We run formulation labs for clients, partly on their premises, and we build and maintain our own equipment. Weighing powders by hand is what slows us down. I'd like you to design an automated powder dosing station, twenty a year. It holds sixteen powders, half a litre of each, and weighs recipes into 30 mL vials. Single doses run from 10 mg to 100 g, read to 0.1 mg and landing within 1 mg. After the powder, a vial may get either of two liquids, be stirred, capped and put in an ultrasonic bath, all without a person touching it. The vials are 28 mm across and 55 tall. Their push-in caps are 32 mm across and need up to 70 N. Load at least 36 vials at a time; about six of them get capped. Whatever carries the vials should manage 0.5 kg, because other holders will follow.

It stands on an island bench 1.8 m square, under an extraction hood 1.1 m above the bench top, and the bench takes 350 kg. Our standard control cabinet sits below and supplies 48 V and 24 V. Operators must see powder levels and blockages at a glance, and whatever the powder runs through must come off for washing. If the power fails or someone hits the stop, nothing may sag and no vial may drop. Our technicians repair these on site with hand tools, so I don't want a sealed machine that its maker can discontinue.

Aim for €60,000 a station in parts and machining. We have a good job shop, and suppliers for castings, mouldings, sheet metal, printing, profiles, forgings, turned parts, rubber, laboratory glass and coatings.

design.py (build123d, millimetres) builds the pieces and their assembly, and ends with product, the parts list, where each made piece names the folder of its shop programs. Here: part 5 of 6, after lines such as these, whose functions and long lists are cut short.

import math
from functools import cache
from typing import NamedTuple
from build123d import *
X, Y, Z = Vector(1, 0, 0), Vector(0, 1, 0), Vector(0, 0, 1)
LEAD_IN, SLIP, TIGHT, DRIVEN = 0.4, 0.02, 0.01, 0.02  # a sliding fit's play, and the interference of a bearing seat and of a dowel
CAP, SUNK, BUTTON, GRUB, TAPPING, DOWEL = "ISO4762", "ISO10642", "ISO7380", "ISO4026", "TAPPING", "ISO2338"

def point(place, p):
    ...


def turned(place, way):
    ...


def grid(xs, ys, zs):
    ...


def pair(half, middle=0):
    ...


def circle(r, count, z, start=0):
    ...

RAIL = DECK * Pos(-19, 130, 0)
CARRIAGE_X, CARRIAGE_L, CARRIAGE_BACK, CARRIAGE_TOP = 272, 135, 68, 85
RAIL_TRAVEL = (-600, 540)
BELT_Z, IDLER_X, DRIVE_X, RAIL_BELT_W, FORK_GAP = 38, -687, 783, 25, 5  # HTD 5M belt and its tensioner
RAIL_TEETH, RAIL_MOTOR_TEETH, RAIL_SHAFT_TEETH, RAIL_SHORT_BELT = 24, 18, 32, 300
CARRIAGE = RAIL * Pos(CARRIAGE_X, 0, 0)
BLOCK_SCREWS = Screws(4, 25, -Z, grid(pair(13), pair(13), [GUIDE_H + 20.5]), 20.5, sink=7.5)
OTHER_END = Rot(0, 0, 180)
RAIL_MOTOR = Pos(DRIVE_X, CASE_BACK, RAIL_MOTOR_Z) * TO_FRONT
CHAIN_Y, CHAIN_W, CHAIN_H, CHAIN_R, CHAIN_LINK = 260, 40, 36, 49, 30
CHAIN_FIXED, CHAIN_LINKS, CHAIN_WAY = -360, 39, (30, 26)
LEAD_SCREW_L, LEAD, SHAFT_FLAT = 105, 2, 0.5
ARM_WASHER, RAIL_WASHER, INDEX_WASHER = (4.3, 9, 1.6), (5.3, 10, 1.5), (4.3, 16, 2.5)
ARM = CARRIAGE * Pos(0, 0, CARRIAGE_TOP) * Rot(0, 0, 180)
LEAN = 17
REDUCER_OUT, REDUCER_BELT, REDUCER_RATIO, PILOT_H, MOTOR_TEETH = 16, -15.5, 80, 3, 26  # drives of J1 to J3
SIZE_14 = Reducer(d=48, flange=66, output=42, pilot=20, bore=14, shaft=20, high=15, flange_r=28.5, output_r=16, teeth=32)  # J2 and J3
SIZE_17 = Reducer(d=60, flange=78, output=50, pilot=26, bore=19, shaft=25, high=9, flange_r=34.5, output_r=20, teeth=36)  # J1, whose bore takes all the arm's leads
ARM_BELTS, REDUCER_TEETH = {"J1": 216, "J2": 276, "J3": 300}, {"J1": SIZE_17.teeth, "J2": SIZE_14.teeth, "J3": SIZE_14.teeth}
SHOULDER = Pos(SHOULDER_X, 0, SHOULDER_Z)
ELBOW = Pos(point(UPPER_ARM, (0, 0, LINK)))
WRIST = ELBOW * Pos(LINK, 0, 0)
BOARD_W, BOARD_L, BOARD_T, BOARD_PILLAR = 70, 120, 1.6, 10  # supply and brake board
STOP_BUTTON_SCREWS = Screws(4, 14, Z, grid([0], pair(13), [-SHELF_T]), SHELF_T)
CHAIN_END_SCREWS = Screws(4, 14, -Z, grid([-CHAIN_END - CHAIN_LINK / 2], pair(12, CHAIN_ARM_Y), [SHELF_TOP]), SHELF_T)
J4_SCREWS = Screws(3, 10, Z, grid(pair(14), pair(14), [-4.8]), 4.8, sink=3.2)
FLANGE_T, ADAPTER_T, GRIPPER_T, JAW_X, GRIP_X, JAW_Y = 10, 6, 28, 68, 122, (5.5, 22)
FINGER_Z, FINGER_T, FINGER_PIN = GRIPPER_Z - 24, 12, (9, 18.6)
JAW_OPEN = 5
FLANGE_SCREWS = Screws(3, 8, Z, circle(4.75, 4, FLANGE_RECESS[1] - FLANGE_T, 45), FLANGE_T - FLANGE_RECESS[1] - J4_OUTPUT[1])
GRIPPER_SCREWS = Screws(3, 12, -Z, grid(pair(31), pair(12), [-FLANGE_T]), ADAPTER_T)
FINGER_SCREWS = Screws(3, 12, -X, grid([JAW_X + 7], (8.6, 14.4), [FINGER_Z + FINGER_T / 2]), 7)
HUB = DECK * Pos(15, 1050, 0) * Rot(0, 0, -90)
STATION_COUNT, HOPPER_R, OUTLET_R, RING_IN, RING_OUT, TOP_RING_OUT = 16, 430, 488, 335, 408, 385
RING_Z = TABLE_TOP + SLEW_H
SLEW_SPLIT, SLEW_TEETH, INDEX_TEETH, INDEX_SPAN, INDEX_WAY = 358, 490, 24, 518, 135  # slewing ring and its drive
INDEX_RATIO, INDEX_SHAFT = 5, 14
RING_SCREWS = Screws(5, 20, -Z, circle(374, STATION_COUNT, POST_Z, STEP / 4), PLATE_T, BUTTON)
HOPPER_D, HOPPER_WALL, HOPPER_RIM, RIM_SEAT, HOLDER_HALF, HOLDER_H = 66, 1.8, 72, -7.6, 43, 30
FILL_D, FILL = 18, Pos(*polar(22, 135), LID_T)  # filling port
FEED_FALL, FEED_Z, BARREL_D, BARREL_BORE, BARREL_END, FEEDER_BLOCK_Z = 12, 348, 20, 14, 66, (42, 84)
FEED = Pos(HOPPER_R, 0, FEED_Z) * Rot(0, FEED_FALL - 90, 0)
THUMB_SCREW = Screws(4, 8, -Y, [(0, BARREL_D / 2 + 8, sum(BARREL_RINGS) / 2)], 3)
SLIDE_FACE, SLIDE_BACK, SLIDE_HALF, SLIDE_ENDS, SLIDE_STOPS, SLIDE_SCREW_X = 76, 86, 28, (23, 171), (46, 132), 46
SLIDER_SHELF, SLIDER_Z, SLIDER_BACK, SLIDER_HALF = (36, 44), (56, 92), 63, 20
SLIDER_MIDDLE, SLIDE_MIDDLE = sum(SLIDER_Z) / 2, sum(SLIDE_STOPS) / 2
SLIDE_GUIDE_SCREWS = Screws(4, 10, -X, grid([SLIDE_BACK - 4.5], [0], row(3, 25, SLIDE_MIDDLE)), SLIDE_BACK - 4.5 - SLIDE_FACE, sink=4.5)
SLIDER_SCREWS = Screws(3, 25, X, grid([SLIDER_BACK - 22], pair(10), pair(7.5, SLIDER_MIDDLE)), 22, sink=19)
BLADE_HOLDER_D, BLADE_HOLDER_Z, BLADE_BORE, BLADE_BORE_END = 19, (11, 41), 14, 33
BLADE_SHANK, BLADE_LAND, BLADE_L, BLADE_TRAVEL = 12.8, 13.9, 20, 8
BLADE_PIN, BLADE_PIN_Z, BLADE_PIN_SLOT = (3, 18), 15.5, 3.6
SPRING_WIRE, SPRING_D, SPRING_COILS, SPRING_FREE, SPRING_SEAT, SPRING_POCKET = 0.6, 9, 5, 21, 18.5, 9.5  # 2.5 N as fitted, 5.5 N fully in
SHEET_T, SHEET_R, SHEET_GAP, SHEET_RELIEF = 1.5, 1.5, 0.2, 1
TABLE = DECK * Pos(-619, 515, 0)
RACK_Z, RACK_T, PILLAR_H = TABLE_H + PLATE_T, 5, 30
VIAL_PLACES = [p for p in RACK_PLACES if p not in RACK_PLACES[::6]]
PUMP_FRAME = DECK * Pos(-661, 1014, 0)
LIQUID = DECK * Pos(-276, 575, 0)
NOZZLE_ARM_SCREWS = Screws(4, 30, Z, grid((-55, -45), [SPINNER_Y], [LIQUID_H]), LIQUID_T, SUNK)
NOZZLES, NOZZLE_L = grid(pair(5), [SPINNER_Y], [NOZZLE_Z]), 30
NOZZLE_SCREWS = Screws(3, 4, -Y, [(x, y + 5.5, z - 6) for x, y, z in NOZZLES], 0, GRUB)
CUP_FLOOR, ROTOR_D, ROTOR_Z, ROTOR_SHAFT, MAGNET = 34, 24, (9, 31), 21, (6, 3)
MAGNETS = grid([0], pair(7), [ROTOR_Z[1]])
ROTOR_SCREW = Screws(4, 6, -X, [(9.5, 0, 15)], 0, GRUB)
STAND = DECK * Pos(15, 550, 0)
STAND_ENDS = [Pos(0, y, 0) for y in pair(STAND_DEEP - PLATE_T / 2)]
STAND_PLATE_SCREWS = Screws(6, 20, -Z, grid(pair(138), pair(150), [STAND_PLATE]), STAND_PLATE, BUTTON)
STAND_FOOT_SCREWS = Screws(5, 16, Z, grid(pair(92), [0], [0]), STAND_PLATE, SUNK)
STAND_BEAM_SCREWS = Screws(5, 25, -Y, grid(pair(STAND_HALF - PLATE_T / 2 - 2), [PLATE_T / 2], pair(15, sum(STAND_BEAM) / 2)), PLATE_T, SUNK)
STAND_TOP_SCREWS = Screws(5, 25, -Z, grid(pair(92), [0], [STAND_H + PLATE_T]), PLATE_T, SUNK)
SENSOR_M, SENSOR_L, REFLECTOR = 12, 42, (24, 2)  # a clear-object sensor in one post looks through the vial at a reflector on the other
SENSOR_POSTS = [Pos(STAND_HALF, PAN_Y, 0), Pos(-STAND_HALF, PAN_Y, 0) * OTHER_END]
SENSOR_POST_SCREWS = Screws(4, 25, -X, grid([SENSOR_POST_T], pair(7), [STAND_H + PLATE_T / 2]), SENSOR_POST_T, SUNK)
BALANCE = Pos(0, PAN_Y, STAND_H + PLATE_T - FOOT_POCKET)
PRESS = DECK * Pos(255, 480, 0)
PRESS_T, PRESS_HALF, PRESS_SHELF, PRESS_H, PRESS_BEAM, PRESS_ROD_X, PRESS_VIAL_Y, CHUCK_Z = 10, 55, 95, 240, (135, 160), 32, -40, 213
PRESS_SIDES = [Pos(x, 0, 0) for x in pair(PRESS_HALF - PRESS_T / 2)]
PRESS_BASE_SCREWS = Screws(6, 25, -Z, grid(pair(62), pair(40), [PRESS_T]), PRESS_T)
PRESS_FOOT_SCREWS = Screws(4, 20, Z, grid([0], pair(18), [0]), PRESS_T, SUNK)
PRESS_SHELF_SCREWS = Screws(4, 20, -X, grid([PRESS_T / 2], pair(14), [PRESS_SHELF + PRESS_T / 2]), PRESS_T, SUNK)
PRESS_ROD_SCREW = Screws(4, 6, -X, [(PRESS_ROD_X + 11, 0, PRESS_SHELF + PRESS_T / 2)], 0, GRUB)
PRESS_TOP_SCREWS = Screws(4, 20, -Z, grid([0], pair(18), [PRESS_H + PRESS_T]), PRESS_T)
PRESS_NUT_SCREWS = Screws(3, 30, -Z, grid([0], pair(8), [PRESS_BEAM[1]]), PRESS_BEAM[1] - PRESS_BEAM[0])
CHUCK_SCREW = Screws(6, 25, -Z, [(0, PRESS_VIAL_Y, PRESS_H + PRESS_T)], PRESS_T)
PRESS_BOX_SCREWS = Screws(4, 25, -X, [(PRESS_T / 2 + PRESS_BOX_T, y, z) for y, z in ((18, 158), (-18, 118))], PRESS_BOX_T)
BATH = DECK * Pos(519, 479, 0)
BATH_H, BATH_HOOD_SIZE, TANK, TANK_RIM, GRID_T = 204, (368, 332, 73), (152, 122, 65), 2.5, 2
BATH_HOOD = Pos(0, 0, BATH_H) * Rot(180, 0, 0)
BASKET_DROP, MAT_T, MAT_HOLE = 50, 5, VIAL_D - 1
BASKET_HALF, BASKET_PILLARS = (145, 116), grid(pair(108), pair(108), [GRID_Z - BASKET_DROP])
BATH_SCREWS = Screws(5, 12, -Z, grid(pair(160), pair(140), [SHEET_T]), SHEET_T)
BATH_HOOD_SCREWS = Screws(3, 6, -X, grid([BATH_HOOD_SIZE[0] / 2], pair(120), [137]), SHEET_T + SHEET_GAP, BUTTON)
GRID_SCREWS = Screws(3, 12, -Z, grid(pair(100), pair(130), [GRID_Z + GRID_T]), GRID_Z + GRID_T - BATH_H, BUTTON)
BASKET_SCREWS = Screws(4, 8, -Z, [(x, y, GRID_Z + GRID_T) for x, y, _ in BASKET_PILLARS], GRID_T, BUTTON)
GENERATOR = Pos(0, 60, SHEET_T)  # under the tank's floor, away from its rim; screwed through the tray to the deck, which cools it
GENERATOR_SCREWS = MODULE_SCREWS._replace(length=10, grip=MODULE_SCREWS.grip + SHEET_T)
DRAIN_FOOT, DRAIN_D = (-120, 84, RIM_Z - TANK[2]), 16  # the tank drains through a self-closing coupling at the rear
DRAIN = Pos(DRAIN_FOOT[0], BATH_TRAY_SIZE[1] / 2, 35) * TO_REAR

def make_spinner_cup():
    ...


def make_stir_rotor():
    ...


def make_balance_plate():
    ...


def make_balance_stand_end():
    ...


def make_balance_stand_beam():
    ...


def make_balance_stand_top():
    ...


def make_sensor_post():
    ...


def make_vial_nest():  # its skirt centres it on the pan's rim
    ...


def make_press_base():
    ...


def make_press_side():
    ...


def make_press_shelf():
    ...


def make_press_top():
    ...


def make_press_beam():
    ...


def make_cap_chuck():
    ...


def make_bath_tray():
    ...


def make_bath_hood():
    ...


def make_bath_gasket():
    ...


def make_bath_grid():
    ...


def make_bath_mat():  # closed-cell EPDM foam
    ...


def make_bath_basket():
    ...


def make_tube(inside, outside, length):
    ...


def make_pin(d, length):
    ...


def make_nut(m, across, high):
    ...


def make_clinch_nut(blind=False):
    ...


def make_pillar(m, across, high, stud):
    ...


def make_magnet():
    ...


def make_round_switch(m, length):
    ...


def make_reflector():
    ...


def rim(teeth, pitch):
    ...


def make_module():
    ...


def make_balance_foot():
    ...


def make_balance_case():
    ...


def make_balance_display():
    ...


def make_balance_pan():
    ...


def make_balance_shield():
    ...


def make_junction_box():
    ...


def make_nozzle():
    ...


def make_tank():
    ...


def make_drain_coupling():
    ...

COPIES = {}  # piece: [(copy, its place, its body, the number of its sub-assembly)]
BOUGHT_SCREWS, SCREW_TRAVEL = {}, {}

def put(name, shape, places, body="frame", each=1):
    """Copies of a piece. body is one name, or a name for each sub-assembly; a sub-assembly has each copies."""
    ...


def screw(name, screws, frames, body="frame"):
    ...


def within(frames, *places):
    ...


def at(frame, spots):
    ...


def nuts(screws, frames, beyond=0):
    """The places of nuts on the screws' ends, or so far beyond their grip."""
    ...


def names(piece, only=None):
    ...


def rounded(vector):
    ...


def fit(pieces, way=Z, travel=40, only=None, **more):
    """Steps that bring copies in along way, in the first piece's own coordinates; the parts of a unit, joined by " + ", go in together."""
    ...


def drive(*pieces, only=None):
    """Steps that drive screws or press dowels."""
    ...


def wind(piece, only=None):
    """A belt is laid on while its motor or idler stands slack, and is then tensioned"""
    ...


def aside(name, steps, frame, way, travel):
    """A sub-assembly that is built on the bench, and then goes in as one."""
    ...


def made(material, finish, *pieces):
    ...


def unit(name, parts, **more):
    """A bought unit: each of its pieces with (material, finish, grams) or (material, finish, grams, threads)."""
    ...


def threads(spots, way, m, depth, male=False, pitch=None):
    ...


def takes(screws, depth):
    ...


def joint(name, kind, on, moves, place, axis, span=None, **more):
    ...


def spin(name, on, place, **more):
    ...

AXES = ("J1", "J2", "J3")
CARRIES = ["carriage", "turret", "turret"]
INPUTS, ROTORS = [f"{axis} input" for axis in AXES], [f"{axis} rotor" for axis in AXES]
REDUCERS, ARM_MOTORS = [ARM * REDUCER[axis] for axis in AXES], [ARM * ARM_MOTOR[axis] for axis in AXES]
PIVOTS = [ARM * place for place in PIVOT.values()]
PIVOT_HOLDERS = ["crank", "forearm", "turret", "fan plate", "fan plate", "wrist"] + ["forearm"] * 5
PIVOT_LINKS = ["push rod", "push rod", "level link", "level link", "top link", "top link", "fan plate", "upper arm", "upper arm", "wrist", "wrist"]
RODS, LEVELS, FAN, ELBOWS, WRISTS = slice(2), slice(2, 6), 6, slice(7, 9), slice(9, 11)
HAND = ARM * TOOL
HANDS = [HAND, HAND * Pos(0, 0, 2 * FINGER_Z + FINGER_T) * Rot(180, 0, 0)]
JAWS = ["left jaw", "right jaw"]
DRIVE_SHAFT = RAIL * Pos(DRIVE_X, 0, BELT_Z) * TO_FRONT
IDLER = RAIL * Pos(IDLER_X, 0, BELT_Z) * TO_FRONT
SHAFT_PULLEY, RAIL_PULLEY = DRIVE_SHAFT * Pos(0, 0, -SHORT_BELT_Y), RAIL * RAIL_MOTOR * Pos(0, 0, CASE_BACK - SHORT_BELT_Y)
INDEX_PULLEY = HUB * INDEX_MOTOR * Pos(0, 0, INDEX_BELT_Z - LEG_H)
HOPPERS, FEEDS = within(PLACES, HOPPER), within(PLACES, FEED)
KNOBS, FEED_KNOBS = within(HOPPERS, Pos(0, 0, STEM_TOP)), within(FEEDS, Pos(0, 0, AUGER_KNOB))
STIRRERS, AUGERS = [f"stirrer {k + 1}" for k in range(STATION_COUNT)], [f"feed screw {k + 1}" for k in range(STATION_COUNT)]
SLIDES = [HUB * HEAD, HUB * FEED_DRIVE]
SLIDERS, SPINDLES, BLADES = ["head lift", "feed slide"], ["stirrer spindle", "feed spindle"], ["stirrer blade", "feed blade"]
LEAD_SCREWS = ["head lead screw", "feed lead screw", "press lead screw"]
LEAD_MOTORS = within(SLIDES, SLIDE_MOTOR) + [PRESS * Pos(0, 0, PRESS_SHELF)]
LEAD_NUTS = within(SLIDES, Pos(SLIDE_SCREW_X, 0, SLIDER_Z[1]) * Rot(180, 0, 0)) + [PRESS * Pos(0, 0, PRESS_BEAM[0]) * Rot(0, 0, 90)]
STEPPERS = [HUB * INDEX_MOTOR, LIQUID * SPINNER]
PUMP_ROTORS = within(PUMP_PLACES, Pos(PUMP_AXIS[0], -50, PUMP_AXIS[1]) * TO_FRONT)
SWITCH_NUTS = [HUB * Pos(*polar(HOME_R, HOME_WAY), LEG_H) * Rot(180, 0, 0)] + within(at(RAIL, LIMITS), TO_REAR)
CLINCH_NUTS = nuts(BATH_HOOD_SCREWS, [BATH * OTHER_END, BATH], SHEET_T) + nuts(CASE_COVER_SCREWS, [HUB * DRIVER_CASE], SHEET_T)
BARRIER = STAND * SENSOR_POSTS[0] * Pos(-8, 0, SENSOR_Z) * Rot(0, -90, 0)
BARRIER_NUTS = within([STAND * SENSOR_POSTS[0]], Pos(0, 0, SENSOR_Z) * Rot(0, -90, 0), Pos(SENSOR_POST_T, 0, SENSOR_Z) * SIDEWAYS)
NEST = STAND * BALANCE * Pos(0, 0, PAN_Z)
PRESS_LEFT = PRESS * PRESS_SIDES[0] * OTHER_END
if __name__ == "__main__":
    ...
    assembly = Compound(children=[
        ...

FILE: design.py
        *screw("Nozzle arm screw", NOZZLE_ARM_SCREWS, [LIQUID]),  # Nozzle arm screw
        *put("Nozzle", make_nozzle(), at(LIQUID, NOZZLES)),  # Nozzle
        *screw("Nozzle set screw", NOZZLE_SCREWS, [LIQUID]),  # Nozzle set screw
        *put("Spinner cup", make_spinner_cup(), STEPPERS[1:]),  # Spinner cup
        *put("Stir rotor", make_stir_rotor(), STEPPERS[1:], "spinner"),  # Stir rotor
        *put("Stir magnet", make_magnet(), at(STEPPERS[1] * Pos(0, 0, -MAGNET[1]), MAGNETS), "spinner"),  # Stir magnet
        *screw("Rotor set screw, thread lock", ROTOR_SCREW, STEPPERS[1:], "spinner"),  # Rotor set screw, thread lock

        *put("Balance plate", make_balance_plate(), [STAND]),  # Balance plate
        *put("Balance stand end", make_balance_stand_end(), [STAND * STAND_ENDS[0] * OTHER_END, STAND * STAND_ENDS[1]]),  # Balance stand end
        *put("Balance stand beam", make_balance_stand_beam(), at(STAND, [(x, 0, 0) for x, _, _ in STAND_BEAM_SCREWS.spots[::2]])),  # Balance stand beam
        *put("Balance stand top", make_balance_stand_top(), [STAND]),  # Balance stand top
        *screw("Balance plate screw", STAND_PLATE_SCREWS, [STAND]),  # Balance plate screw
        *screw("Balance stand foot screw", STAND_FOOT_SCREWS, within([STAND], *STAND_ENDS)),  # Balance stand foot screw
        *screw("Balance stand beam screw", STAND_BEAM_SCREWS, [STAND * STAND_ENDS[0] * OTHER_END, STAND * STAND_ENDS[1]]),  # Balance stand beam screw
        *screw("Balance stand top screw", STAND_TOP_SCREWS, within([STAND], *STAND_ENDS)),  # Balance stand top screw
        *put("Sensor post", make_sensor_post(), within([STAND], *SENSOR_POSTS)),  # Sensor post
        *screw("Sensor post screw", SENSOR_POST_SCREWS, within([STAND], *SENSOR_POSTS)),  # Sensor post screw
        *put("Light barrier", make_round_switch(SENSOR_M, SENSOR_L), [BARRIER]),  # Light barrier
        *put("Light barrier nut", make_nut(SENSOR_M, 18, 6), BARRIER_NUTS),  # Light barrier nut
        *put("Reflector", make_reflector(), [STAND * SENSOR_POSTS[1]]),  # Reflector
        *put("Switch nut", make_nut(8, 13, 4), SWITCH_NUTS),  # Switch nut
        *put("Balance foot", make_balance_foot(), [STAND * BALANCE]),  # Balance foot
        *put("Balance case", make_balance_case(), [STAND * BALANCE]),  # Balance case
        *put("Balance display", make_balance_display(), [STAND * BALANCE]),  # Balance display
        *put("Balance pan", make_balance_pan(), [STAND * BALANCE]),  # Balance pan
        *put("Balance shield", make_balance_shield(), [STAND * BALANCE]),  # Balance shield
        *put("Vial nest", make_vial_nest(), [NEST]),  # Vial nest

        *put("Press base", make_press_base(), [PRESS]),  # Press base
        *put("Press side", make_press_side(), [PRESS_LEFT, PRESS * PRESS_SIDES[1]]),  # Press side
        *put("Press shelf", make_press_shelf(), [PRESS]),  # Press shelf
        *put("Press top", make_press_top(), [PRESS]),  # Press top
        *put("Press rod", make_pin(10 - SLIP, PRESS_H + PRESS_T - PRESS_SHELF), at(PRESS, grid(pair(PRESS_ROD_X), [0], [PRESS_SHELF]))),  # Press rod
        *screw("Press rod set screw", PRESS_ROD_SCREW, [PRESS * OTHER_END, PRESS]),  # Press rod set screw
        *put("Press beam", make_press_beam(), [PRESS], "press"),  # Press beam
        *put("Press bush", make_tube(10.04, 14.03, 25), at(PRESS, grid(pair(PRESS_ROD_X), [0], [PRESS_BEAM[0]])), "press"),  # Press bush
        *put("Cap chuck", make_cap_chuck(), [PRESS * Pos(0, PRESS_VIAL_Y, 0)]),  # Cap chuck
        *put("Junction box", make_junction_box(), [PRESS_LEFT]),  # Junction box
        *screw("Junction box screw", PRESS_BOX_SCREWS, [PRESS_LEFT]),  # Junction box screw
        *screw("Press base screw", PRESS_BASE_SCREWS, [PRESS]),  # Press base screw
        *screw("Press foot screw", PRESS_FOOT_SCREWS, within([PRESS], *PRESS_SIDES)),  # Press foot screw
        *screw("Press shelf screw", PRESS_SHELF_SCREWS, [PRESS_LEFT, PRESS * PRESS_SIDES[1]]),  # Press shelf screw
        *screw("Press top screw", PRESS_TOP_SCREWS, within([PRESS], *PRESS_SIDES)),  # Press top screw
        *screw("Press nut screw", PRESS_NUT_SCREWS, [PRESS], "press"),  # Press nut screw
        *screw("Chuck screw", CHUCK_SCREW, [PRESS]),  # Chuck screw

        *put("Bath tray", make_bath_tray(), [BATH]),  # Bath tray
        *screw("Bath screw", BATH_SCREWS, [BATH]),  # Bath screw
        *put("Ultrasonic generator", make_module(), [BATH * GENERATOR]),  # Ultrasonic generator
        *screw("Generator screw", GENERATOR_SCREWS, [BATH * GENERATOR]),  # Generator screw
        *put("Bath hood", make_bath_hood(), [BATH * BATH_HOOD]),  # Bath hood
        *screw("Bath hood screw", BATH_HOOD_SCREWS, [BATH * OTHER_END, BATH]),  # Bath hood screw
        *put("Clinch nut", make_clinch_nut(), CLINCH_NUTS, "frame", 4),  # Clinch nut
        *put("Blind clinch nut", make_clinch_nut(blind=True), nuts(GRID_SCREWS, [BATH], SHEET_T)),  # Blind clinch nut
        *put("Bath gasket", make_bath_gasket(), [BATH]),  # Bath gasket
        *put("Drain coupling", make_drain_coupling(), [BATH * DRAIN]),  # Drain coupling
        *put("Drain nut", make_nut(DRAIN_D, 24, 8), [BATH * DRAIN * Pos(0, 0, -SHEET_T - 8)]),  # Drain nut
        *put("Bath tank", make_tank(), [BATH]),  # Bath tank
        *put("Bath grid", make_bath_grid(), [BATH]),  # Bath grid
        *put("Bath mat", make_bath_mat(), [BATH]),  # Bath mat
        *put("Basket pillar", make_pillar(4, 7, BASKET_DROP, 12), at(BATH, BASKET_PILLARS)),  # Basket pillar
        *put("Bath basket", make_bath_basket(), [BATH]),  # Bath basket
        *screw("Basket screw, thread lock", BASKET_SCREWS, [BATH]),  # Basket screw, thread lock
        *put("Basket nut", make_nut(4, 7, 5), nuts(BASKET_SCREWS, [BATH], BASKET_DROP + GRID_T)),  # Basket nut
        *screw("Grid screw", GRID_SCREWS, [BATH]),  # Grid screw
    ])

    ALU, STAINLESS = "aluminium 6061-T6", "stainless steel 304"
    SILVER, WHITE, BLACK = "#d9d8d2 anodised aluminium", "#e6e3d8 paint", "#1c1d22 paint"
    STEEL, RUBBER = ("steel", "bright steel"), ("rubber", "black rubber")
    ORIGIN = [(0, 0, 0)]

    def pulley(piece, teeth, pitch, width, bore, m, grams, kind=""):
        return unit(f"timing pulley HTD {pitch}M, {teeth} teeth, {width} mm belt, bore {bore}{kind}", {piece: ("aluminium", "aluminium", grams, threads([(bore / 2, 0, 0)], X, m, rim(teeth, pitch) - bore / 2))})

    def belt(piece, pitch, width, length, grams, kind=""):
        return unit(f"timing belt HTD {pitch}M, {width} wide, {length} long{kind}", {piece: (*RUBBER, grams)}, flexible=True)

    def pillar(piece, m, high, stud, grams):
        return unit(f"hexagon standoff M{m} x {high}, male and female", {piece: ("stainless steel", "stainless steel", grams, threads(ORIGIN, -Z, m, stud, True) + threads([(0, 0, high)], -Z, m, 2.25 * m))})

    def washer(piece, sizes, grams):
        return unit("thick washer {} x {} x {}, A2".format(*sizes), {piece: ("stainless steel", "stainless steel", grams)})

    def square_nut(piece, m, high, grams):
        return unit(f"square nut M{m}, {high} high, A2", {piece: ("stainless steel", "stainless steel", grams, threads(ORIGIN, Z, m, high))})

    def bearing(size, name):
        return {f"{name} bearing {ring}": {"bought": f"BEARING {size}"} for ring in ("inner", "outer")}

    pieces = {
        **made(ALU, SILVER, "Deck", "Deck strip", "Idler end cap", "Drive end cap", "Rail stop", "Idler fork", "Carriage", "Belt clamp", "Belt case plate", "Belt case", "Motor bracket",
               "Tool flange", "Leg", "Carousel table", "Carousel ring", "Top ring", "Post", "Feeder block", "Hopper holder", "Hopper lid", "Column plate", "Head plate", "Tie plate", "Wedge",
               "Slide base", "Slider", "Table side", "Table beam", "Table top", "Pump frame side", "Pump shelf", "Liquid stand side", "Liquid stand beam", "Liquid stand top", "Nozzle arm",
               "Spinner cup", "Balance plate", "Balance stand end", "Balance stand beam", "Balance stand top", "Sensor post", "Press base", "Press side", "Press shelf", "Press top", "Press beam", "Finger",
               "Turret floor", "Stir rotor"),
        **made("aluminium 6063-T6", SILVER, "Rail body", "Rail cover"),
        **made("aluminium 6063-T6", BLACK, "Stop shelf"),
        **made(ALU, WHITE, "Base floor", "Base wall", "Base front wall", "Base rear wall", "Name plate", "Shoulder cheek", "Elbow cheek", "Level link", "Top link", "Wrist"),
        **made(ALU, "#1c1d22 anodised aluminium", "Drive block", "Base lid", "Upper arm", "Crank", "Push rod", "Forearm", "Fan plate", "Gripper adapter"),
        **made("PA12", "#1c1d22 plastic", "Shoulder cover", "Elbow cover", "Turret hood"),
        **made("PA12", "#e6e3d8 plastic", "Turret nose", "Link hood", "Wrist cover"),
        **made("stainless steel 303", "stainless steel", "Drive shaft", "Knob", "Feed knob", "Blade"),
        **made("brass C360", "brass", "Blade holder"),
        **made(STAINLESS, "stainless steel", "Stirrer shaft", "Stirrer comb", "Bath grid", "Bath basket", "Blade spring"),
        **made("acetal (POM)", "white plastic", "Feed screw", "Cable liner", "Vial nest"),
        **made("acetal (POM)", "black plastic", "Cap chuck"),
        **made("acrylic", "clear", "Rack floor", "Rack top"),
        **made("steel DC01", WHITE, "Bath tray"),
        **made("steel DC01", "#a37fd9 paint", "Bath hood"),
        **made("steel DC01", BLACK, "Driver case", "Driver cover"),
        **made("rubber EPDM", "black rubber", "Bath gasket"),
        **made("foam", "black rubber", "Bath mat"),
        **made("FR4", "green", "Supply board"),
        **BOUGHT_SCREWS,
        **bearing(6001, "Drive"), **bearing(626, "Rod"), **bearing(695, "Pivot"), **bearing(688, "Stirrer"),
        **unit("flanged ball bearing F695ZZ, 5 x 13 x 4", {"Fork bearing inner": (*STEEL, 0.7), "Fork bearing outer": (*STEEL, 2)}),
        **unit("flanged ball bearing F626ZZ, 6 x 19 x 6", {"Elbow bearing inner": (*STEEL, 2.2), "Elbow bearing outer": (*STEEL, 7)}),
        **unit("double-row angular contact ball bearing 30/6-2Z, 6 x 17 x 9", {"Fan bearing inner": (*STEEL, 3), "Fan bearing outer": (*STEEL, 7)}),
        "Idler pin": {"bought": "ISO2338 8x45"}, "Finger pin": {"bought": "ISO2338 4x24"}, "Leg stud": {"bought": "ROD M8x30"},
        "Blade pin": {"bought": "{} {}x{}".format(DOWEL, *BLADE_PIN)}, "Stir magnet": {"bought": "MAGNET {}x{}".format(*MAGNET)},
        "Clinch nut": {"bought": "CLINCH M3"}, "Basket nut": {"bought": "ISO10511 M4", "finish": "stainless steel"},
        **washer("Arm motor washer", ARM_WASHER, 0.6), **washer("Rail motor washer", RAIL_WASHER, 0.7), **washer("Index motor washer", INDEX_WASHER, 3.7),
        **square_nut("Arm motor nut", 4, 3.2, 0.9), **square_nut("Index motor nut", 4, 3.2, 0.9), **square_nut("Rail motor nut", 5, 4, 1.4),
        "Pivot nut": {"bought": "ISO7040 M5"}, "Elbow nut": {"bought": "ISO7040 M6"}, "Tool socket nut": {"bought": "ISO4035 M12x1"}, "Light barrier nut": {"bought": "ISO4035 M12x1"},
        "Switch nut": {"bought": "ISO4035 M8x1"}, "Drain nut": {"bought": "ISO4035 M16x1"},
        "Lid O-ring": {"bought": f"ORING {HOPPER_D}x2"}, "Barrel O-ring": {"bought": f"ORING {BARREL_D}x2"}, "Feed screw O-ring": {"bought": "ORING 10.5x2"},
        **unit("hairpin clip, 3 mm wire, for a 20 mm shaft, stainless", {"Feed knob clip": ("stainless steel", "stainless steel", 3.6)}),
        **unit("serrated lock washer DIN 6798 A 5.3, A2", {"Earth washer": ("stainless steel", "stainless steel", 0.3)}),
        **unit("blind self-clinching nut M3, stainless", {"Blind clinch nut": ("stainless steel", "stainless steel", 0.8, threads([(0, 0, -0.9)], Z, 3, 7.4))}),
        **unit("machine foot 66 x 30, rubber, stud M10", {"Foot": (*RUBBER, 130, threads(ORIGIN, Z, 10, 18, True))}),
        **unit("profile damper 21 x 18, 10 J a stroke, stud M5", {"Rail buffer": ("TPE", "black rubber", 7, threads(ORIGIN, -Z, 5, 8, True))}),
        **unit("heavy-duty modular connector, 12 poles 40 A, 72 poles 10 A + earth, surface housing with a cable entry frame of gripping grommets", {"Cabinet connector": ("aluminium", "grey paint", 320), "Cable entry": (*RUBBER, 14)}),
        **unit("bare ring cable lug M5 for 2.5 mm2", {"Earth terminal": ("copper, tinned", "tin", 0.9)}),
        **unit("nylon P-clip 5 mm, 10 wide, M4, black", {"Cable clip": ("PA6", "black plastic", 0.6)}),
        **unit("profile rail and carriage 15, standard, 1300 long, 11.4 kN", {"Rail guide": (*STEEL, 1880), "Rail block": (*STEEL, 180, takes(BLOCK_SCREWS, 5.5))}),
        **unit("profile rail and carriage miniature 12, standard, tapped from below, 85 long, 2.84 kN", {"Slide guide": (*STEEL, 56, takes(SLIDE_GUIDE_SCREWS, 6.5)), "Slide block": (*STEEL, 34, takes(SLIDER_SCREWS, 3.8))}),
        **unit("inductive proximity switch M8, 2 mm on all metals, 24 V PNP", {"Home switch": ("stainless steel", "stainless steel", 14, threads(ORIGIN, -Z, 8, 32, True, 1))}),
        **unit("retro-reflective light barrier for clear objects M12, coaxial, polarised, teach-in, switches at 10 % damping, 24 V PNP", {"Light barrier": ("plastic", "black plastic", 14, threads(ORIGIN, -Z, SENSOR_M, SENSOR_L, True, 1))}),
        **unit("micro-prism reflector 24 x 24 x 2, self-adhesive", {"Reflector": ("acrylic", "#d9d8d2 plastic", 1.4)}),
        **unit("flat inductive proximity switch 8 x 8 x 26, 2 mm from its side, 24 V PNP", {"Slide switch": ("plastic", "black plastic", 6)}),
        **unit("toothed idler pulley HTD 5M, 24 teeth, 25 mm belt, with ball bearings, bore 8", {"Idler pulley": ("aluminium", "aluminium", 95)}),
        **pulley("Rail pulley", RAIL_TEETH, 5, RAIL_BELT_W, 15, 5, 80), **pulley("Shaft pulley", RAIL_SHAFT_TEETH, 5, 15, 12, 5, 92, ", no flanges"), **pulley("Rail motor pulley", RAIL_MOTOR_TEETH, 5, 15, 14, 4, 25),
        **pulley("Base reducer pulley", SIZE_17.teeth, 3, 6, SIZE_17.shaft, 3, 10, ", no flanges"), **pulley("Reducer pulley", SIZE_14.teeth, 3, 6, SIZE_14.shaft, 3, 10, ", no flanges"),
        **pulley("Arm motor pulley", MOTOR_TEETH, 3, 6, 8, 3, 11), **pulley("Index pulley", INDEX_TEETH, 5, 9, INDEX_SHAFT, 4, 33),
        **belt("Rail belt", 5, RAIL_BELT_W, 2 * (DRIVE_X - IDLER_X) + 5 * RAIL_TEETH, 310),  # cut from the roll; its two ends meet in the clamp
        **belt("Rail motor belt", 5, 15, RAIL_SHORT_BELT, 18), **belt("Index belt", 5, 9, 2600, 95, ", with a pinned joint"),  # it is opened to be changed
        **belt("J1 belt", 3, 6, ARM_BELTS["J1"], 3), **belt("J2 belt", 3, 6, ARM_BELTS["J2"], 4), **belt("J3 belt", 3, 6, ARM_BELTS["J3"], 4),
        **unit("servo motor, 60 frame, 48 V 400 W, 1.27 N m, 3000 rpm, absolute encoder", {"Rail motor": ("aluminium", "aluminium", 1150), "Rail motor encoder": ("plastic", "black plastic", 90), "Rail motor shaft": (*STEEL, 53)}),
        **unit("servo motor, 40 frame, 48 V 50 W, 0.16 N m, 6000 rpm, absolute encoder", {"Base motor": ("aluminium", BLACK, 300), "Base motor shaft": (*STEEL, 16)}),
        **unit("servo motor, 40 frame, 48 V 100 W, 0.32 N m, 6000 rpm, absolute encoder, 24 V spring brake 0.32 N m, with a keyed hybrid plug", {"Turret motor": ("aluminium", BLACK, 530), "Turret motor shaft": (*STEEL, 16), "Turret motor plug": ("plastic", "black plastic", 3)}),
        **unit("servo actuator 36 mm, 48 V 20 W, strain wave size 8, 50 to 1, 1.8 N m, absolute encoder",
               {"Wrist servo": ("aluminium", BLACK, 170, takes(J4_SCREWS, 6.5)), "Wrist servo output": (*STEEL, 35, takes(FLANGE_SCREWS, 6))}),
        **unit("strain wave reducer, flat hollow unit 14 with crossed roller bearing, 80 to 1, 7.8 N m, bore 14",
               {"Reducer housing": ("alloy steel", "grey steel", 285), "Reducer output": (*STEEL, 115, takes(SIZE_14.output_screws, 7.5)), "Reducer input": (*STEEL, 30)}),
        **unit("strain wave reducer, flat hollow unit 17 with crossed roller bearing, 80 to 1, 22 N m, bore 19",
               {"Base reducer housing": ("alloy steel", "grey steel", 350), "Base reducer output": (*STEEL, 170, takes(SIZE_17.output_screws, 7.5)), "Base reducer input": (*STEEL, 40)}),
        **unit("parallel gripper with servo motor, rack and pinion, 24 V, 20 N a jaw, 21 mm stroke, with encoder and a brake that holds without power", {"Gripper case": ("aluminium", "#7d8390 paint", 270, takes(GRIPPER_SCREWS, 7.5)), "Gripper jaw": ("steel", "blackened steel", 15, takes(FINGER_SCREWS, 6.5))}),
        **unit("closed-loop stepper motor NEMA 23, 1.2 N m, 2.8 A, encoder 1000 lines", {"Stepper": ("steel", BLACK, 880), "Stepper shaft": (*STEEL, 13)}),
        **unit(f"closed-loop stepper motor NEMA 23, 1.2 N m, 2.8 A, encoder 1000 lines, with planetary gearbox {INDEX_RATIO} to 1, 10 arcmin", {"Index motor": ("steel", BLACK, 1600), "Index motor shaft": (*STEEL, 50)}),
        **unit("lead screw stepper motor NEMA 23, 1 N m, 2.8 A, with encoder, Tr8 x 2, 105 long",
               {"Lead screw motor": ("steel", BLACK, 720), "Lead screw": (*STEEL, 42, threads([(0, 0, 3)], Z, 8, LEAD_SCREW_L - 3, True, LEAD)),
                "Lead nut": ("brass", "brass", 14, threads([(0, 0, -3.5)], Z, 8, 15.5, pitch=LEAD) + threads(grid(pair(8), [0], [0]), -Z, 3, 3.5))}),
        **unit("planetary gear motor 36 mm, 24 V 15 W, 51 to 1, 1 N m, 90 rpm, with encoder", {"Gear motor": ("steel", "chrome", 290, threads(circle(14, 4, 0, 45), -Z, 3, 5.5)), "Gear motor shaft": (*STEEL, 6)}),
        **unit("wire race slewing ring 670 x 779 x 15, aluminium, rim toothed HTD 5M, 490 teeth", {"Slewing ring inner": ("aluminium", "aluminium", 1900), "Slewing ring outer": ("aluminium", "aluminium", 2700, takes(RING_SCREWS, 10))}),
        **unit("motor driver with encoder input, 24 to 48 V, 5 A, RS-485, with 24 V logic supply, stop input and switch input", {"Motor driver": ("aluminium", BLACK, 260)}),
        **unit("four-axis motion controller module, 24 V 8 W, Ethernet", {"Arm controller": ("aluminium", "grey paint", 130)}),
        **unit("four-axis servo drive module, 48 V, 8 A peak an axis, with brake chopper", {"Servo drive": ("aluminium", BLACK, 170)}),
        **unit("ultrasonic generator module 40 kHz, 48 V 150 W, potted, IP67", {"Ultrasonic generator": ("aluminium", "aluminium", 190)}),
        **unit("ultrasonic tank 4 L, 65 deep, stainless, with fill mark, drain, earth stud and three transducers 40 kHz 50 W", {"Bath tank": ("stainless steel", "#4a4852 paint", 2700)}),

        **unit("self-closing panel coupling M16 with a 9 mm hose barb", {"Drain coupling": ("acetal (POM)", "white plastic", 11, threads(ORIGIN, -Z, DRAIN_D, 14, True))}),
        **unit("circular power connector, L-coded, 4 poles + earth, 16 A 63 V, panel socket M16 and angled plug", {"Power socket": ("brass", "chrome", 20, threads(ORIGIN, -Z, 16, 10, True)), "Power plug": ("plastic", "black plastic", 25)}),
        **unit("junction box 56 x 60 x 18 with plug-in terminals, 8 A", {"Junction box": ("plastic", "black plastic", 45)}),
        **unit("circular connector M16, keyed, 8 poles 7 A, panel socket and angled plug", {"Base socket": ("brass", "chrome", 20, threads(ORIGIN, -Z, 16, 10, True)), "Base plug": ("plastic", "black plastic", 25)}),
        **unit("circular connector M12, keyed, 8 poles 2 A, panel socket and plug", {"Tool socket": ("brass", "chrome", 10, threads(ORIGIN, -Z, 12, 10, True, 1)), "Tool plug": ("plastic", "black plastic", 9)}),
        **unit("emergency stop button in a box 42 x 42 with a gland, latching, two positive-opening break contacts",
               {"Stop button box": ("plastic", "grey plastic", 40, takes(STOP_BUTTON_SCREWS, 10.5)), "Stop button lid": ("plastic", "yellow plastic", 12), "Stop button": ("plastic", "red plastic", 14)}),
        **unit(f"drag chain {CHAIN_W} x {CHAIN_H} with its two brackets, bend radius {CHAIN_R}, {CHAIN_LINKS} links of {CHAIN_LINK}",
               {"Chain foot": ("PA6", "black plastic", 30), "Chain lower run": ("PA6", "black plastic", 380), "Chain upper run": ("PA6", "black plastic", 110),
                "Chain end": ("PA6", "black plastic", 45, takes(CHAIN_END_SCREWS, 10.5))}),
        **pillar("Board pillar", 3, BOARD_PILLAR, 6, 2), **pillar("Rack pillar", 4, PILLAR_H, 12, 10), **pillar("Basket pillar", 4, BASKET_DROP, 12, 17),
        **unit("push-in cable grommet for a 14 mm hole", {"Case grommet": (*RUBBER, 0.8)}),
        **unit("push-in cable grommet for a 76 x 19 slot", {"Slot grommet": (*RUBBER, 3)}),
        **unit("spacer sleeve 6 x 9.5 x 2, steel", {"Pivot spacer": (*STEEL, 0.7)}),
        **unit("silicone tube 3 x 5, 12 long", {"Finger pad": ("silicone", "black rubber", 0.2)}),  # as stretched over its pin
        **unit("silicone tube 16 x 21, 12 long", {"Hopper sleeve": ("silicone", "clear", 2)}),
        **unit(f"silicone pull plug for an {FILL_D} mm hole", {"Fill plug": ("silicone", "#e8e6e0 plastic", 4)}),
        **unit("borosilicate glass hopper 500 mL with rim and stem", {"Hopper": ("glass", "clear", 165)}),
        **unit("borosilicate glass screw feeder body, bore 14, with socket and outlet", {"Glass feeder": ("glass", "clear", 95)}),
        **unit("knurled thumb screw M4 x 8, nylon", {"Thumb screw": ("PA6", "black plastic", 2, threads(ORIGIN, -Z, 4, THUMB_SCREW.length, True))}),
        **unit("shaft seal 10 x 16 x 4, PTFE lip in FKM", {"Stirrer seal": ("rubber FKM", "black rubber", 1)}),
        **unit("sample vial 30 mL, 28 x 55, with a snap groove", {"Vial": ("PS", "clear", 5)}, prop=True),
        **unit("push-in cap with a snap bead for a 28 mm vial", {"Vial cap": ("LDPE", "clear", 2.5)}, prop=True),
        **unit(f"dosing needle 3 x {NOZZLE_L} with hose barb", {"Nozzle": ("stainless steel", "stainless steel", 6)}),
        **unit("hardened ground shaft 10 g6 x 155", {"Press rod": (*STEEL, 95)}),
        **unit("sintered bronze bush 10 x 14 x 25", {"Press bush": ("sintered bronze", "bronze", 13)}),
        **unit("analytical balance 220 g, 0.1 mg, 24 V, RS-232",
               {"Balance foot": ("aluminium", BLACK, 1500), "Balance case": ("aluminium", "#efece0 paint", 2800), "Balance display": ("glass", "#15161a plastic", 120), "Balance pan": ("stainless steel", "stainless steel", 90), "Balance shield": ("glass", "clear", 130)}),
        **unit("peristaltic pump with stepper motor, driver and encoder, 24 V 30 W, 300 rpm, RS-485",
               {"Pump case": ("steel", WHITE, 2300), "Pump head": ("plastic", "black plastic", 380), "Pump panel": ("plastic", "#2a2e3a plastic", 30), "Pump display": ("glass", "#5aa7e6 plastic", 0.7), "Pump rotor": (*STEEL, 25),
                "Pump head screw": ("stainless steel", "stainless steel", 3)}),
    }

    bodies = {"frame": []}
    for copy, _, body, _ in sum(COPIES.values(), []):
        bodies.setdefault(body, []).append(copy)

    DOWELLED = {"Base dowel": "Carriage", "Turret floor dowel": "Turret floor", "Shoulder cheek dowel": "Turret floor", "Elbow cheek dowel": "Turret floor", "Flange dowel": "Tool flange", "Adapter dowel": "Tool flange", "Gripper dowel": "Gripper adapter",
                "Slewing ring dowel": "Carousel table", "Column dowel": "Carousel table", "Ring dowel": "Carousel ring", "Feeder block dowel": "Carousel ring", "Holder dowel": "Top ring", "Blade pin": "Blade"}

    def joined(first, second, how):
        """Each copy of the first with its copy of the second, of which there may be fewer."""
        a, b = names(first), names(second)
        return [[copy, b[k * len(b) // len(a)], how] for k, copy in enumerate(a)]

    joins = [
        ["Idler pin-1", "Idler fork-1", "press"], ["Drive bearing outer-1", "Drive block-1", "press"], ["Drive bearing outer-2", "Belt case plate-1", "press"], ["Cable liner-1", "Turret floor-1", "snap"], *joined("Feed knob clip", "Feed knob", "snap"),
        *joined("Drive bearing inner", "Drive shaft", "press"), *joined("Rod bearing outer", "Push rod", "press"), *joined("Fan bearing outer", "Fan plate", "press"),
        *[[ring, link, "press"] for ring, link in zip(names("Pivot bearing outer"), ["Level link-1"] * 2 + ["Top link-1"] * 2)],
        *[[ring, fork, how] for rings, fork in (("Elbow bearing outer", "Upper arm-1"), ("Fork bearing outer", "Wrist-1")) for ring, how in zip(names(rings), ("press", "glue"))],
        *[join for pin, holder in DOWELLED.items() for join in joined(pin, holder, "press")], *[[pin, link, "press"] for pin, link in zip(names("Output dowel"), ("Upper arm-1", "Crank-1"))],
        *joined("Hopper sleeve", "Glass feeder", "press"), *joined("Fill plug", "Hopper lid", "press"), *joined("Spinner cup", "Liquid stand top", "press"), *joined("Stir magnet", "Stir rotor", "glue"),
        *joined("Bath mat", "Bath grid", "glue"), ["Reflector-1", "Sensor post-2", "glue"],  # both are self-adhesive
        *joined("Finger pin", "Finger", "press"), *joined("Finger pad", "Finger pin", "press"),
        *joined("Stirrer bearing outer", "Hopper lid", "press"), *joined("Stirrer bearing inner", "Stirrer shaft", "press"), *joined("Stirrer seal", "Hopper lid", "press"),
        *joined("Stirrer comb", "Stirrer shaft", "weld"),  # laser welded along the slot
        *[[grommet, wall, "press"] for grommet, wall in zip(names("Case grommet") + names("Slot grommet"), ("Driver case-1", "Driver case-1", "Bath tray-1", "Driver case-1"))],
        *joined("Press bush", "Press beam", "press"), *[[nut, sheet, "press"] for k, sheet in enumerate(("Bath tray-1", "Driver case-1")) for nut in names("Clinch nut", k)], *joined("Blind clinch nut", "Bath hood", "press"),
        *[[vial, "Rack floor-1", "rests"] for vial in names("Vial")[:-1]], [names("Vial")[-1], "Vial nest-1", "rests"], ["Vial nest-1", "Balance pan-1", "rests"], *joined("Vial cap", "Rack top", "rests"),
        ["Balance foot-1", "Balance stand top-1", "rests"], ["Pump case-1", "Deck-1", "rests"], ["Pump case-2", "Pump shelf-1", "rests"],
    ]

    RAIL_RANGE = [x - CARRIAGE_X for x in RAIL_TRAVEL]
    SLIDE_RANGE = (SLIDE_STOPS[0] - SLIDER_Z[0], SLIDE_STOPS[1] - SLIDER_Z[1])
    PRESS_RANGE = (PRESS_SHELF + PRESS_T - PRESS_BEAM[0], CHUCK_Z - PRESS_BEAM[1])
    joints = [
        joint("rail", "slide", "frame", "carriage", CARRIAGE, X, RAIL_RANGE),
        spin("rail shaft", "frame", DRIVE_SHAFT), spin("rail idler", "frame", IDLER), spin("rail rotor", "frame", RAIL_PULLEY),
        joint("J1", "hinge", "carriage", "turret", REDUCERS[0], Z, (-160, 0)),  # on the stations' side only; the controller also keeps arm, hand and load within 50 of the deck's front and sides
        # J2 and J3 have their whole ranges only in turn: the controller keeps the forearm within 60 degrees of square to the upper arm
        joint("J2", "hinge", "turret", "upper arm", ARM * SHOULDER, Y, (LEAN - 25, LEAN + 85), after={"J3": 30}),
        joint("J3", "hinge", "turret", "crank", ARM * SHOULDER, Y, (-25, 105), after={"J2": LEAN + 40}),
        *[spin(name, on, place) for name, on, place in zip(INPUTS + ROTORS, CARRIES * 2, REDUCERS + ARM_MOTORS)],
        joint("elbow", "hinge", "upper arm", "forearm", ARM * ELBOW, Y), joint("wrist", "hinge", "forearm", "wrist", ARM * WRIST, Y),
        spin("push rod", "crank", PIVOTS[0]), spin("level link", "turret", PIVOTS[2]), spin("fan plate", "forearm", PIVOTS[FAN]), spin("top link", "fan plate", PIVOTS[4]),
        joint("J4", "hinge", "wrist", "hand", HAND, Z, (-90, 270)),
        *[joint(jaw, "slide", "hand", jaw, hand * Pos(JAW_X - 9, sum(JAW_Y) / 2, FINGER_Z + FINGER_T / 2), Y, (-JAW_Y[0], JAW_OPEN)) for jaw, hand in zip(JAWS, HANDS)],
        spin("carousel", "frame", HUB * Pos(0, 0, RING_Z)), spin("index rotor", "frame", INDEX_PULLEY),
        *[spin(name, "carousel", place) for name, place in zip(STIRRERS + AUGERS, KNOBS + FEED_KNOBS)],
        *[joint(name, "slide", "frame", name, place * Pos(SLIDER_BACK, 0, SLIDER_MIDDLE), Z, SLIDE_RANGE) for name, place in zip(SLIDERS, SLIDES)],
        *[spin(name, on, place) for name, on, place in zip(SPINDLES, SLIDERS, SLIDES)],
        *[joint(name, "slide", on, name, place * Pos(0, 0, SPRING_SEAT), Z, (0, BLADE_TRAVEL)) for name, on, place in zip(BLADES, SPINDLES, SLIDES)],
        *[spin(name, "frame", place) for name, place in zip(LEAD_SCREWS, LEAD_MOTORS)],
        joint("press", "slide", "frame", "press", LEAD_NUTS[2], Z, PRESS_RANGE),
        spin("spinner", "frame", STEPPERS[1]), spin("pump 1", "frame", PUMP_ROTORS[0]), spin("pump 2", "frame", PUMP_ROTORS[1]),
    ]
    loops = [{"between": [PIVOT_LINKS[k], PIVOT_HOLDERS[k]], "at": rounded(PIVOTS[k].position), "axis": rounded(turned(ARM, Y))} for k in (1, 3, 5)]
    stops = [
        *[{"joint": "rail", "at": end, "between": ["Carriage-1", buffer]} for end, buffer in zip(RAIL_RANGE, names("Rail buffer"))],
        *[{"joint": name, "at": end, "between": [f"Slider-{k + 1}", f"Slide base-{k + 1}"]} for k, name in enumerate(SLIDERS) for end in SLIDE_RANGE],
        *[{"joint": "press", "at": end, "between": ["Press beam-1", other]} for end, other in zip(PRESS_RANGE, ("Press shelf-1", "Cap chuck-1"))],
        *[{"joint": name, "at": end, "between": [f"Blade pin-{k + 1}", f"Blade holder-{k + 1}"]} for k, name in enumerate(BLADES) for end in (0, BLADE_TRAVEL)],
        {"joint": "left jaw", "at": JAW_OPEN, "between": ["Gripper jaw-1", "Gripper case-1"]}, {"joint": "left jaw", "at": -JAW_Y[0], "between": ["Gripper jaw-1", "Gripper jaw-2"]},
    ]
    GEARS = [("Base reducer", 1), ("Reducer", 1), ("Reducer", 2)]
    couples = [
        {"follows": "rail shaft", "drive": "rail", "ratio": -360 / (5 * RAIL_TEETH), "between": ["Rail pulley-1", "Belt clamp-1"], "belt": "Rail belt-1"},
        {"follows": "rail idler", "drive": "rail shaft", "between": ["Idler pulley-1", "Rail pulley-1"], "belt": "Rail belt-1"},
        {"follows": "rail rotor", "drive": "rail shaft", "between": ["Rail motor pulley-1", "Shaft pulley-1"], "belt": "Rail motor belt-1"},
        *[{"follows": f"{axis} input", "drive": axis, "ratio": REDUCER_RATIO * way, "between": [f"{gear} input-{n}", f"{gear} output-{n}"], "unit": True} for axis, (gear, n), way in zip(AXES, GEARS, (-1, 1, -1))],
        *[{"follows": f"{axis} rotor", "drive": f"{axis} input", "between": [f"Arm motor pulley-{k + 1}", f"{gear} pulley-{n}"], "belt": f"{axis} belt-1"} for k, (axis, (gear, n)) in enumerate(zip(AXES, GEARS))],
        {"follows": "right jaw", "drive": "left jaw", "ratio": 1, "between": ["Gripper jaw-2", "Gripper jaw-1"], "unit": True},
        {"follows": "index rotor", "drive": "carousel", "between": ["Index pulley-1", "Slewing ring outer-1"], "belt": "Index belt-1"},
        *[{"follows": name, "drive": slide, "ratio": way * 360 / LEAD, "between": [f"Lead screw-{k + 1}", f"Lead nut-{k + 1}"], "unit": True} for k, (name, slide, way) in enumerate(zip(LEAD_SCREWS, SLIDERS + ["press"], (1, 1, -1)))],
    ]
    springs = [{"copy": copy, "from": [blade, rounded(point(place, (0, 0, SPRING_SEAT)))], "to": [spindle, rounded(point(place, (0, 0, BLADE_BORE_END)))]}
               for copy, blade, spindle, place in zip(names("Blade spring"), BLADES, SPINDLES, SLIDES)]
    # A blade that lands across its slot gives way on its spring, and drops in within half a turn of the spindle.
    # The blades turn whichever of the sixteen dispensers stands in front; only the first is listed
    followers = [{"joint": name, "between": [knob, blade], "pushed": True} for name, knob, blade in ((STIRRERS[0], "Knob-1", "Blade-1"), (AUGERS[0], "Feed knob-1", "Blade-2"))]
    drives = [
        {"joint": "rail", "by": ["Rail motor-1", "Rail motor shaft-1"], "rated": 110, "peak": 300, "speed": 1000},
        {"joint": "J1", "by": ["Base motor-1", "Base motor shaft-1"], "rated": 7.8, "peak": 23, "speed": 300},
        *[{"joint": axis, "by": [f"Turret motor-{k + 1}", f"Turret motor shaft-{k + 1}"], "rated": 7.8, "peak": 23, "speed": 300, "brake": True} for k, axis in enumerate(AXES[1:])],
        {"joint": "J4", "by": ["Wrist servo-1", "Wrist servo output-1"], "rated": 1.8, "peak": 3.3, "speed": 300},
        {"joint": "left jaw", "by": ["Gripper case-1", "Gripper jaw-1"], "rated": 40, "peak": 40, "speed": 50, "brake": True},
        {"joint": "carousel", "by": ["Index motor-1", "Index motor shaft-1"], "rated": 15, "peak": 22, "speed": 22.5},  # its driver limits the current to what the belt bears
        *[{"joint": name, "by": [f"Lead screw motor-{k + 1}", f"Lead screw-{k + 1}"], "rated": 100, "peak": 200, "speed": 20} for k, name in enumerate(SLIDERS + ["press"])],
        *[{"joint": name, "by": [f"Gear motor-{k + 1}", f"Gear motor shaft-{k + 1}"], "rated": limit, "peak": limit, "speed": 540} for k, (name, limit) in enumerate(zip(SPINDLES, (0.45, 1)))],  # as their drivers are set
        {"joint": "spinner", "by": ["Stepper-1", "Stepper shaft-1"], "rated": 0.6, "peak": 1, "speed": 1800},
        *[{"joint": f"pump {k}", "by": [f"Pump head-{k}", f"Pump rotor-{k}"], "rated": 0.6, "peak": 0.9, "speed": 1800} for k in (1, 2)],
    ]

    def bearing_in(kind, only=None):
        return fit(f"{kind} bearing outer + {kind} bearing inner", Z, 20, only)

    def earth(k):
        return [*fit("Earth washer", Z, 10, k), *fit("Earth terminal", Z, 10, k), *drive("Earth screw", only=k)]

    def motor_screws(motor, face, k=0):
        """The square nuts slide in behind the flange from its corners."""
        behind = [(copy, point(face.inverse(), place.position)) for copy, place, _, number in COPIES[f"{motor} nut"] if number == k]
        return [*[{"put": [copy], "from": rounded(turned(face, Vector(p.X, p.Y, 0).normalized())), "travel": 50} for copy, p in behind], *fit(f"{motor} washer", Z, 5, k), *drive(f"{motor} screw, thread lock", only=k)]

    def joint_drive(k, motor, number):
        """The reducer, motor, pulleys and belt of J1, J2 or J3."""
        gear = GEARS[k][0]
        mount = [*fit(f"{motor} + {motor} shaft" + f" + {motor} plug" * bool(k), -Z, 40, number), *motor_screws("Arm motor", ARM_MOTORS[k], k), *fit("Arm motor pulley", Z, 15, k), *drive("Arm motor set screw, thread lock", only=k)]
        return [*fit(f"{gear} housing + {gear} output + {gear} input", -Z, 30, number), *drive(f"{gear} screw, thread lock", only=number), *fit(f"{gear} pulley", -Z, 15, number), *drive(f"{gear} pulley set screw, thread lock", only=number),
                *(aside("J1 motor", fit("Motor bracket") + mount, ARM, -Z, 20) + drive("Motor bracket screw") if k == 0 else mount), *wind(f"{AXES[k]} belt")]

    def slide(k):
        return [*fit("Slide base", only=k), *fit("Slide guide + Slide block", -X, 30, k), *drive("Slide guide screw", only=k), *fit("Slide switch", -X, 20, k), *drive("Slide switch screw", only=k)]

    def slider(k):
        return [*drive("Slide screw", only=k), *fit("Slider", -X, 60, k), *drive("Slider screw", only=k), *fit("Lead screw motor + Lead screw + Lead nut", -Z, 110, k), *drive("Stepper screw, thread lock", only=k + 1), *drive("Slide nut screw", only=k),
                {"put": [f"@spindle {k + 1}"], "from": rounded(turned(SLIDES[k], Z)), "travel": 48}, *drive("Gear motor screw, thread lock", only=k)]

    def spindle(k):
        blade = [*fit("Blade holder", only=k), *fit("Blade spring", -Z, 25, k), *fit("Blade", -Z, 12, k), *fit("Blade pin", Z, 20, k)]
        return {"group": f"spindle {k + 1}", "steps": [*blade, *fit("Gear motor + Gear motor shaft", -Z, 15, k), *drive("Blade set screw, thread lock", only=k)]}

    def stirrer(k):
        """The shaft is pressed into the lower bearing against a tube that reaches down the open stem to the inner ring.
        The upper bearing follows under a flat sleeve that bears on both its rings, with the lid and the shaft's foot backed."""
        shaft = aside(f"stirrer shaft {k + 1}", fit("Stirrer shaft", only=k) + fit("Stirrer comb", -Z, 150, k), HOPPERS[k], -Z, 60)
        lower, upper = [{"put": [f"Stirrer bearing {ring}-{2 * k + 1 + top}" for ring in ("outer", "inner")], "from": [0, 0, 2 * top - 1], "travel": travel} for top, travel in enumerate((15, 25))]
        return shaft[:1] + aside(f"lid {k + 1}", [*fit("Hopper lid", only=k), lower, *fit("Stirrer seal", -Z, 10, k), shaft[1], upper, *fit("Knob", Z, 20, k), *drive("Knob set screw, thread lock", only=k)], HOPPERS[k], Z, 220)

    def stand(name, frame, beam, beam_screws):
        return aside(name, [*fit(f"{name} side", only=0), *fit(beam, Z, 60), *drive(beam_screws, only=0), *fit(f"{name} side", X, 30, 1), *drive(beam_screws, only=1)], frame, Z, 30)

    order = [
        *fit("Deck"), *fit("Foot", -Z, 22), *fit("Deck strip"), *drive("Strip screw"), *fit("Cabinet connector + Cable entry"), *drive("Connector screw"), *earth(0),
        # rail
        *fit("Rail body"), *drive("Rail screw"), *earth(1), *fit("Rail guide", Z, 60), *drive("Guide screw"),
        *[step for k in (2, 3, 0, 1) for step in fit("Rail block", X if k > 1 else -X, 480 if k > 1 else 1020, k)],
        *fit("Rail stop", Z, 60), *drive("Stop screw"), *fit("Rail buffer", Z, 10), *fit("Home switch", -Z, 25, [0, 1]), *fit("Switch nut", Z, 25, [1, 2]),
        *aside("idler", [*fit("Idler fork"), *fit("Idler pulley", X, 40), *fit("Idler pin", Z, 50), *fit("Idler end cap", X, 20), *drive("Jack screw, thread lock", "Fork screw")], RAIL, -X, 70), *drive("End cap screw", only=0),
        *aside("drive shaft", [*fit("Drive shaft"), *fit("Rail pulley", Z, 75), *drive("Rail pulley set screw, thread lock")], RAIL, -Y, 60)[:1],
        *aside("belt case plate", [*fit("Belt case plate"), *fit("Drive bearing outer + Drive bearing inner", -Z, 15, 1), *fit("Rail motor + Rail motor encoder + Rail motor shaft", -Z, 40), *motor_screws("Rail motor", RAIL * RAIL_MOTOR)], RAIL, -Y, 60)[:1],
        *aside("rail drive", [*fit("Drive block"), *fit("Drive bearing outer + Drive bearing inner", Z, 55, 0), {"put": ["@drive shaft"], "from": [0, -1, 0], "travel": 60}, {"put": ["@belt case plate"], "from": [0, -1, 0], "travel": 120},
                              *drive("Case plate screw")], RAIL, X, 30)[:1],
        *fit("Drive end cap", X, 20), *drive("End cap screw", only=1), {"put": ["@rail drive"], "from": [1, 0, 0], "travel": 30}, *drive("Drive block screw"),
        *fit("Belt clamp", Z, 30), *wind("Rail belt"), *fit("Carriage", Z, 40), *drive("Block screw", "Belt clamp screw, thread lock"), *fit("Rail cover", Z, 30), *drive("Rail cover screw"),
        *fit("Shaft pulley", Z, 25), *drive("Shaft pulley set screw, thread lock"), *fit("Rail motor pulley", Z, 25), *drive("Rail motor set screw, thread lock"), *wind("Rail motor belt"), *fit("Belt case", -Y, 30), *drive("Belt case screw"),
        # stands
        *stand("Table", TABLE, "Table beam", "Table beam screw"), *drive("Table foot screw"), *fit("Table top"), *drive("Table top screw"),
        *fit("Rack floor"), *fit("Rack pillar", Z, 15), *fit("Rack top"), *drive("Rack screw"), *fit("Vial", Z, 50, range(len(VIAL_PLACES))), *fit("Vial cap", Z, 10),
        *stand("Pump frame", PUMP_FRAME, "Pump shelf", "Pump shelf screw"), *drive("Pump frame foot screw"), *fit("Pump case + Pump head + Pump head screw + Pump panel + Pump display + Pump rotor", Y, 270),
        *aside("stir motor", [*fit("Stepper + Stepper shaft"), *fit("Stir rotor", Z, 20), *drive("Rotor set screw, thread lock"), *fit("Stir magnet", Z, 5)], LIQUID, -Z, 40)[:1],
        *aside("liquid top", [*fit("Liquid stand top"), *fit("Spinner cup", Z, 10), *fit("Nozzle arm"), *drive("Nozzle arm screw"), aside("stir motor", [], LIQUID, -Z, 40)[1], *drive("Stepper screw, thread lock", only=0),
                              *fit("Nozzle", Z, 40), *drive("Nozzle set screw")], LIQUID, Z, 80)[:1],
        *stand("Liquid stand", LIQUID, "Liquid stand beam", "Liquid stand beam screw"), *drive("Liquid stand foot screw"), {"put": ["@liquid top"], "from": [0, 0, 1], "travel": 80}, *drive("Liquid stand top screw"),
        *aside("balance stand", [*fit("Balance plate"), *fit("Balance stand end"), *drive("Balance stand foot screw"), *fit("Balance stand beam", Z, 70), *drive("Balance stand beam screw"), *fit("Balance stand top"), *drive("Balance stand top screw"),
                                 *fit("Sensor post", X, 20), *drive("Sensor post screw"), *fit("Light barrier", -Z, 25), *fit("Light barrier nut", Z, 25), *fit("Reflector", -X, 10)], STAND, -Y, 130), *drive("Balance plate screw"),
        *aside("balance", [*fit("Balance foot + Balance case + Balance display + Balance pan + Balance shield"), *fit("Vial nest"), *fit("Vial", Z, 20, len(VIAL_PLACES))], STAND, Z, 170),
        *aside("press beam", [*fit("Press beam"), *fit("Press bush", Z, 30)], PRESS, Z, 130)[:1],
        *aside("press", [*fit("Press shelf"), *fit("Press rod", Z, 15), *drive("Press rod set screw"), {"put": ["@press beam"], "from": [0, 0, 1], "travel": 130}, *fit("Lead screw motor + Lead screw + Lead nut", -Z, 110, 2), *drive("Stepper screw, thread lock", only=3), *drive("Press nut screw"),
                         *fit("Press side", X, 20), *drive("Press shelf screw"), *fit("Press base", -Z, 20), *drive("Press foot screw"), *fit("Press top"), *drive("Press top screw"), *fit("Cap chuck", -Y, 40), *drive("Chuck screw")], PRESS, Z, 30),
        *drive("Press base screw"), *fit("Junction box", X, 20), *drive("Junction box screw"),
        *aside("bath tray", [*fit("Bath tray"), *fit("Clinch nut", Z, 5, 0), *fit("Case grommet", Z, 10, 2), *fit("Drain coupling", Z, 35), *fit("Drain nut", -Z, 35)], BATH, Z, 20),
        *drive("Bath screw"), *earth(3), *fit("Ultrasonic generator"), *drive("Generator screw"),
        *aside("bath hood", [*fit("Bath hood"), *fit("Blind clinch nut", Z, 5)], BATH, Z, 20), *drive("Bath hood screw"), *fit("Bath gasket", Z, 10), *fit("Bath tank", Z, 170),
        {"group": "bath grid", "steps": [*fit("Bath grid"), *fit("Bath mat", -Z, 10)]},
        *aside("basket", [*fit("Bath basket"), *fit("Basket pillar", Z, 15), *fit("Basket nut", Z, 14), aside("bath grid", [], BATH, Z, 20)[1], *drive("Basket screw, thread lock")], BATH, Z, 70), *drive("Grid screw"),
        # carousel
        *fit("Leg stud", Z, 20), *fit("Leg", Z, 20),
        *[aside(f"slide {k + 1}", slide(k), SLIDES[k], -X, 30)[0] for k in (0, 1)], *map(spindle, (0, 1)),
        *aside("carousel table", [
            *fit("Carousel table"), *drive("Slewing ring dowel", "Column dowel"), *earth(2), *fit("Slewing ring inner + Slewing ring outer"), *drive("Slewing ring screw"),
            *fit("Index motor + Index motor shaft", -Z, 40), *motor_screws("Index motor", STEPPERS[0]), *fit("Index pulley", Z, 20), *drive("Index pulley set screw, thread lock"),
            *wind("Index belt"), *fit("Home switch", -Z, 30, 2), *fit("Switch nut", Z, 16, 0), *fit("Wedge"), *drive("Wedge screw"), aside("slide 2", [], SLIDES[1], -X, 30)[1], *slider(1)], HUB, Z, 130), *drive("Leg screw"),
        *aside("carousel ring", [*fit("Carousel ring"), *drive("Ring dowel", "Feeder block dowel"), *fit("Post"), *drive("Post foot screw"), *fit("Feeder block", turned(FEED.inverse(), Z)), *drive("Feeder block screw"),
                                 *fit("Barrel O-ring", -Z, 25), *fit("Feed screw", -Z, 50), *fit("Feed screw O-ring", -Z, 80), *fit("Feed knob", Z, 20), *fit("Feed knob clip", Y, 25),
                                 *fit("Glass feeder", -turned(FEED, Z), 130), *fit("Thumb screw", Z, 10), *fit("Hopper sleeve", Z, 15)], HUB, Z, 480), *drive("Ring screw"),
        *aside("top ring", [*fit("Top ring"), *drive("Holder dowel"), *fit("Hopper holder", -Z, 20), *drive("Holder screw", "Tag screw")], HUB, Z, 180), *drive("Post head screw"),
        *fit("Hopper", Z, 220), *fit("Lid O-ring", Z, 15),
        *[step for k in range(STATION_COUNT) for step in stirrer(k)], *drive("Lid screw"), *fit("Fill plug", Z, 10),
        *aside("driver case", [*fit("Driver case"), *fit("Clinch nut", Z, 5, 1), *fit("Case grommet", Z, 10, [0, 1]), *fit("Slot grommet", Z, 6)], HUB, -X, 110)[:1],
        *aside("column", [*fit("Tie plate"), *fit("Column plate", X, 20), *drive("Tie screw"), *fit("Motor driver", -X, 20), *drive("Driver screw"),
                          aside("driver case", [], HUB, -X, 110)[1], *drive("Right driver case screw", "Left driver case screw")], HUB, Z, 420), *drive("Column screw"),
        *fit("Driver cover", -Z, 10), *drive("Driver cover screw"),
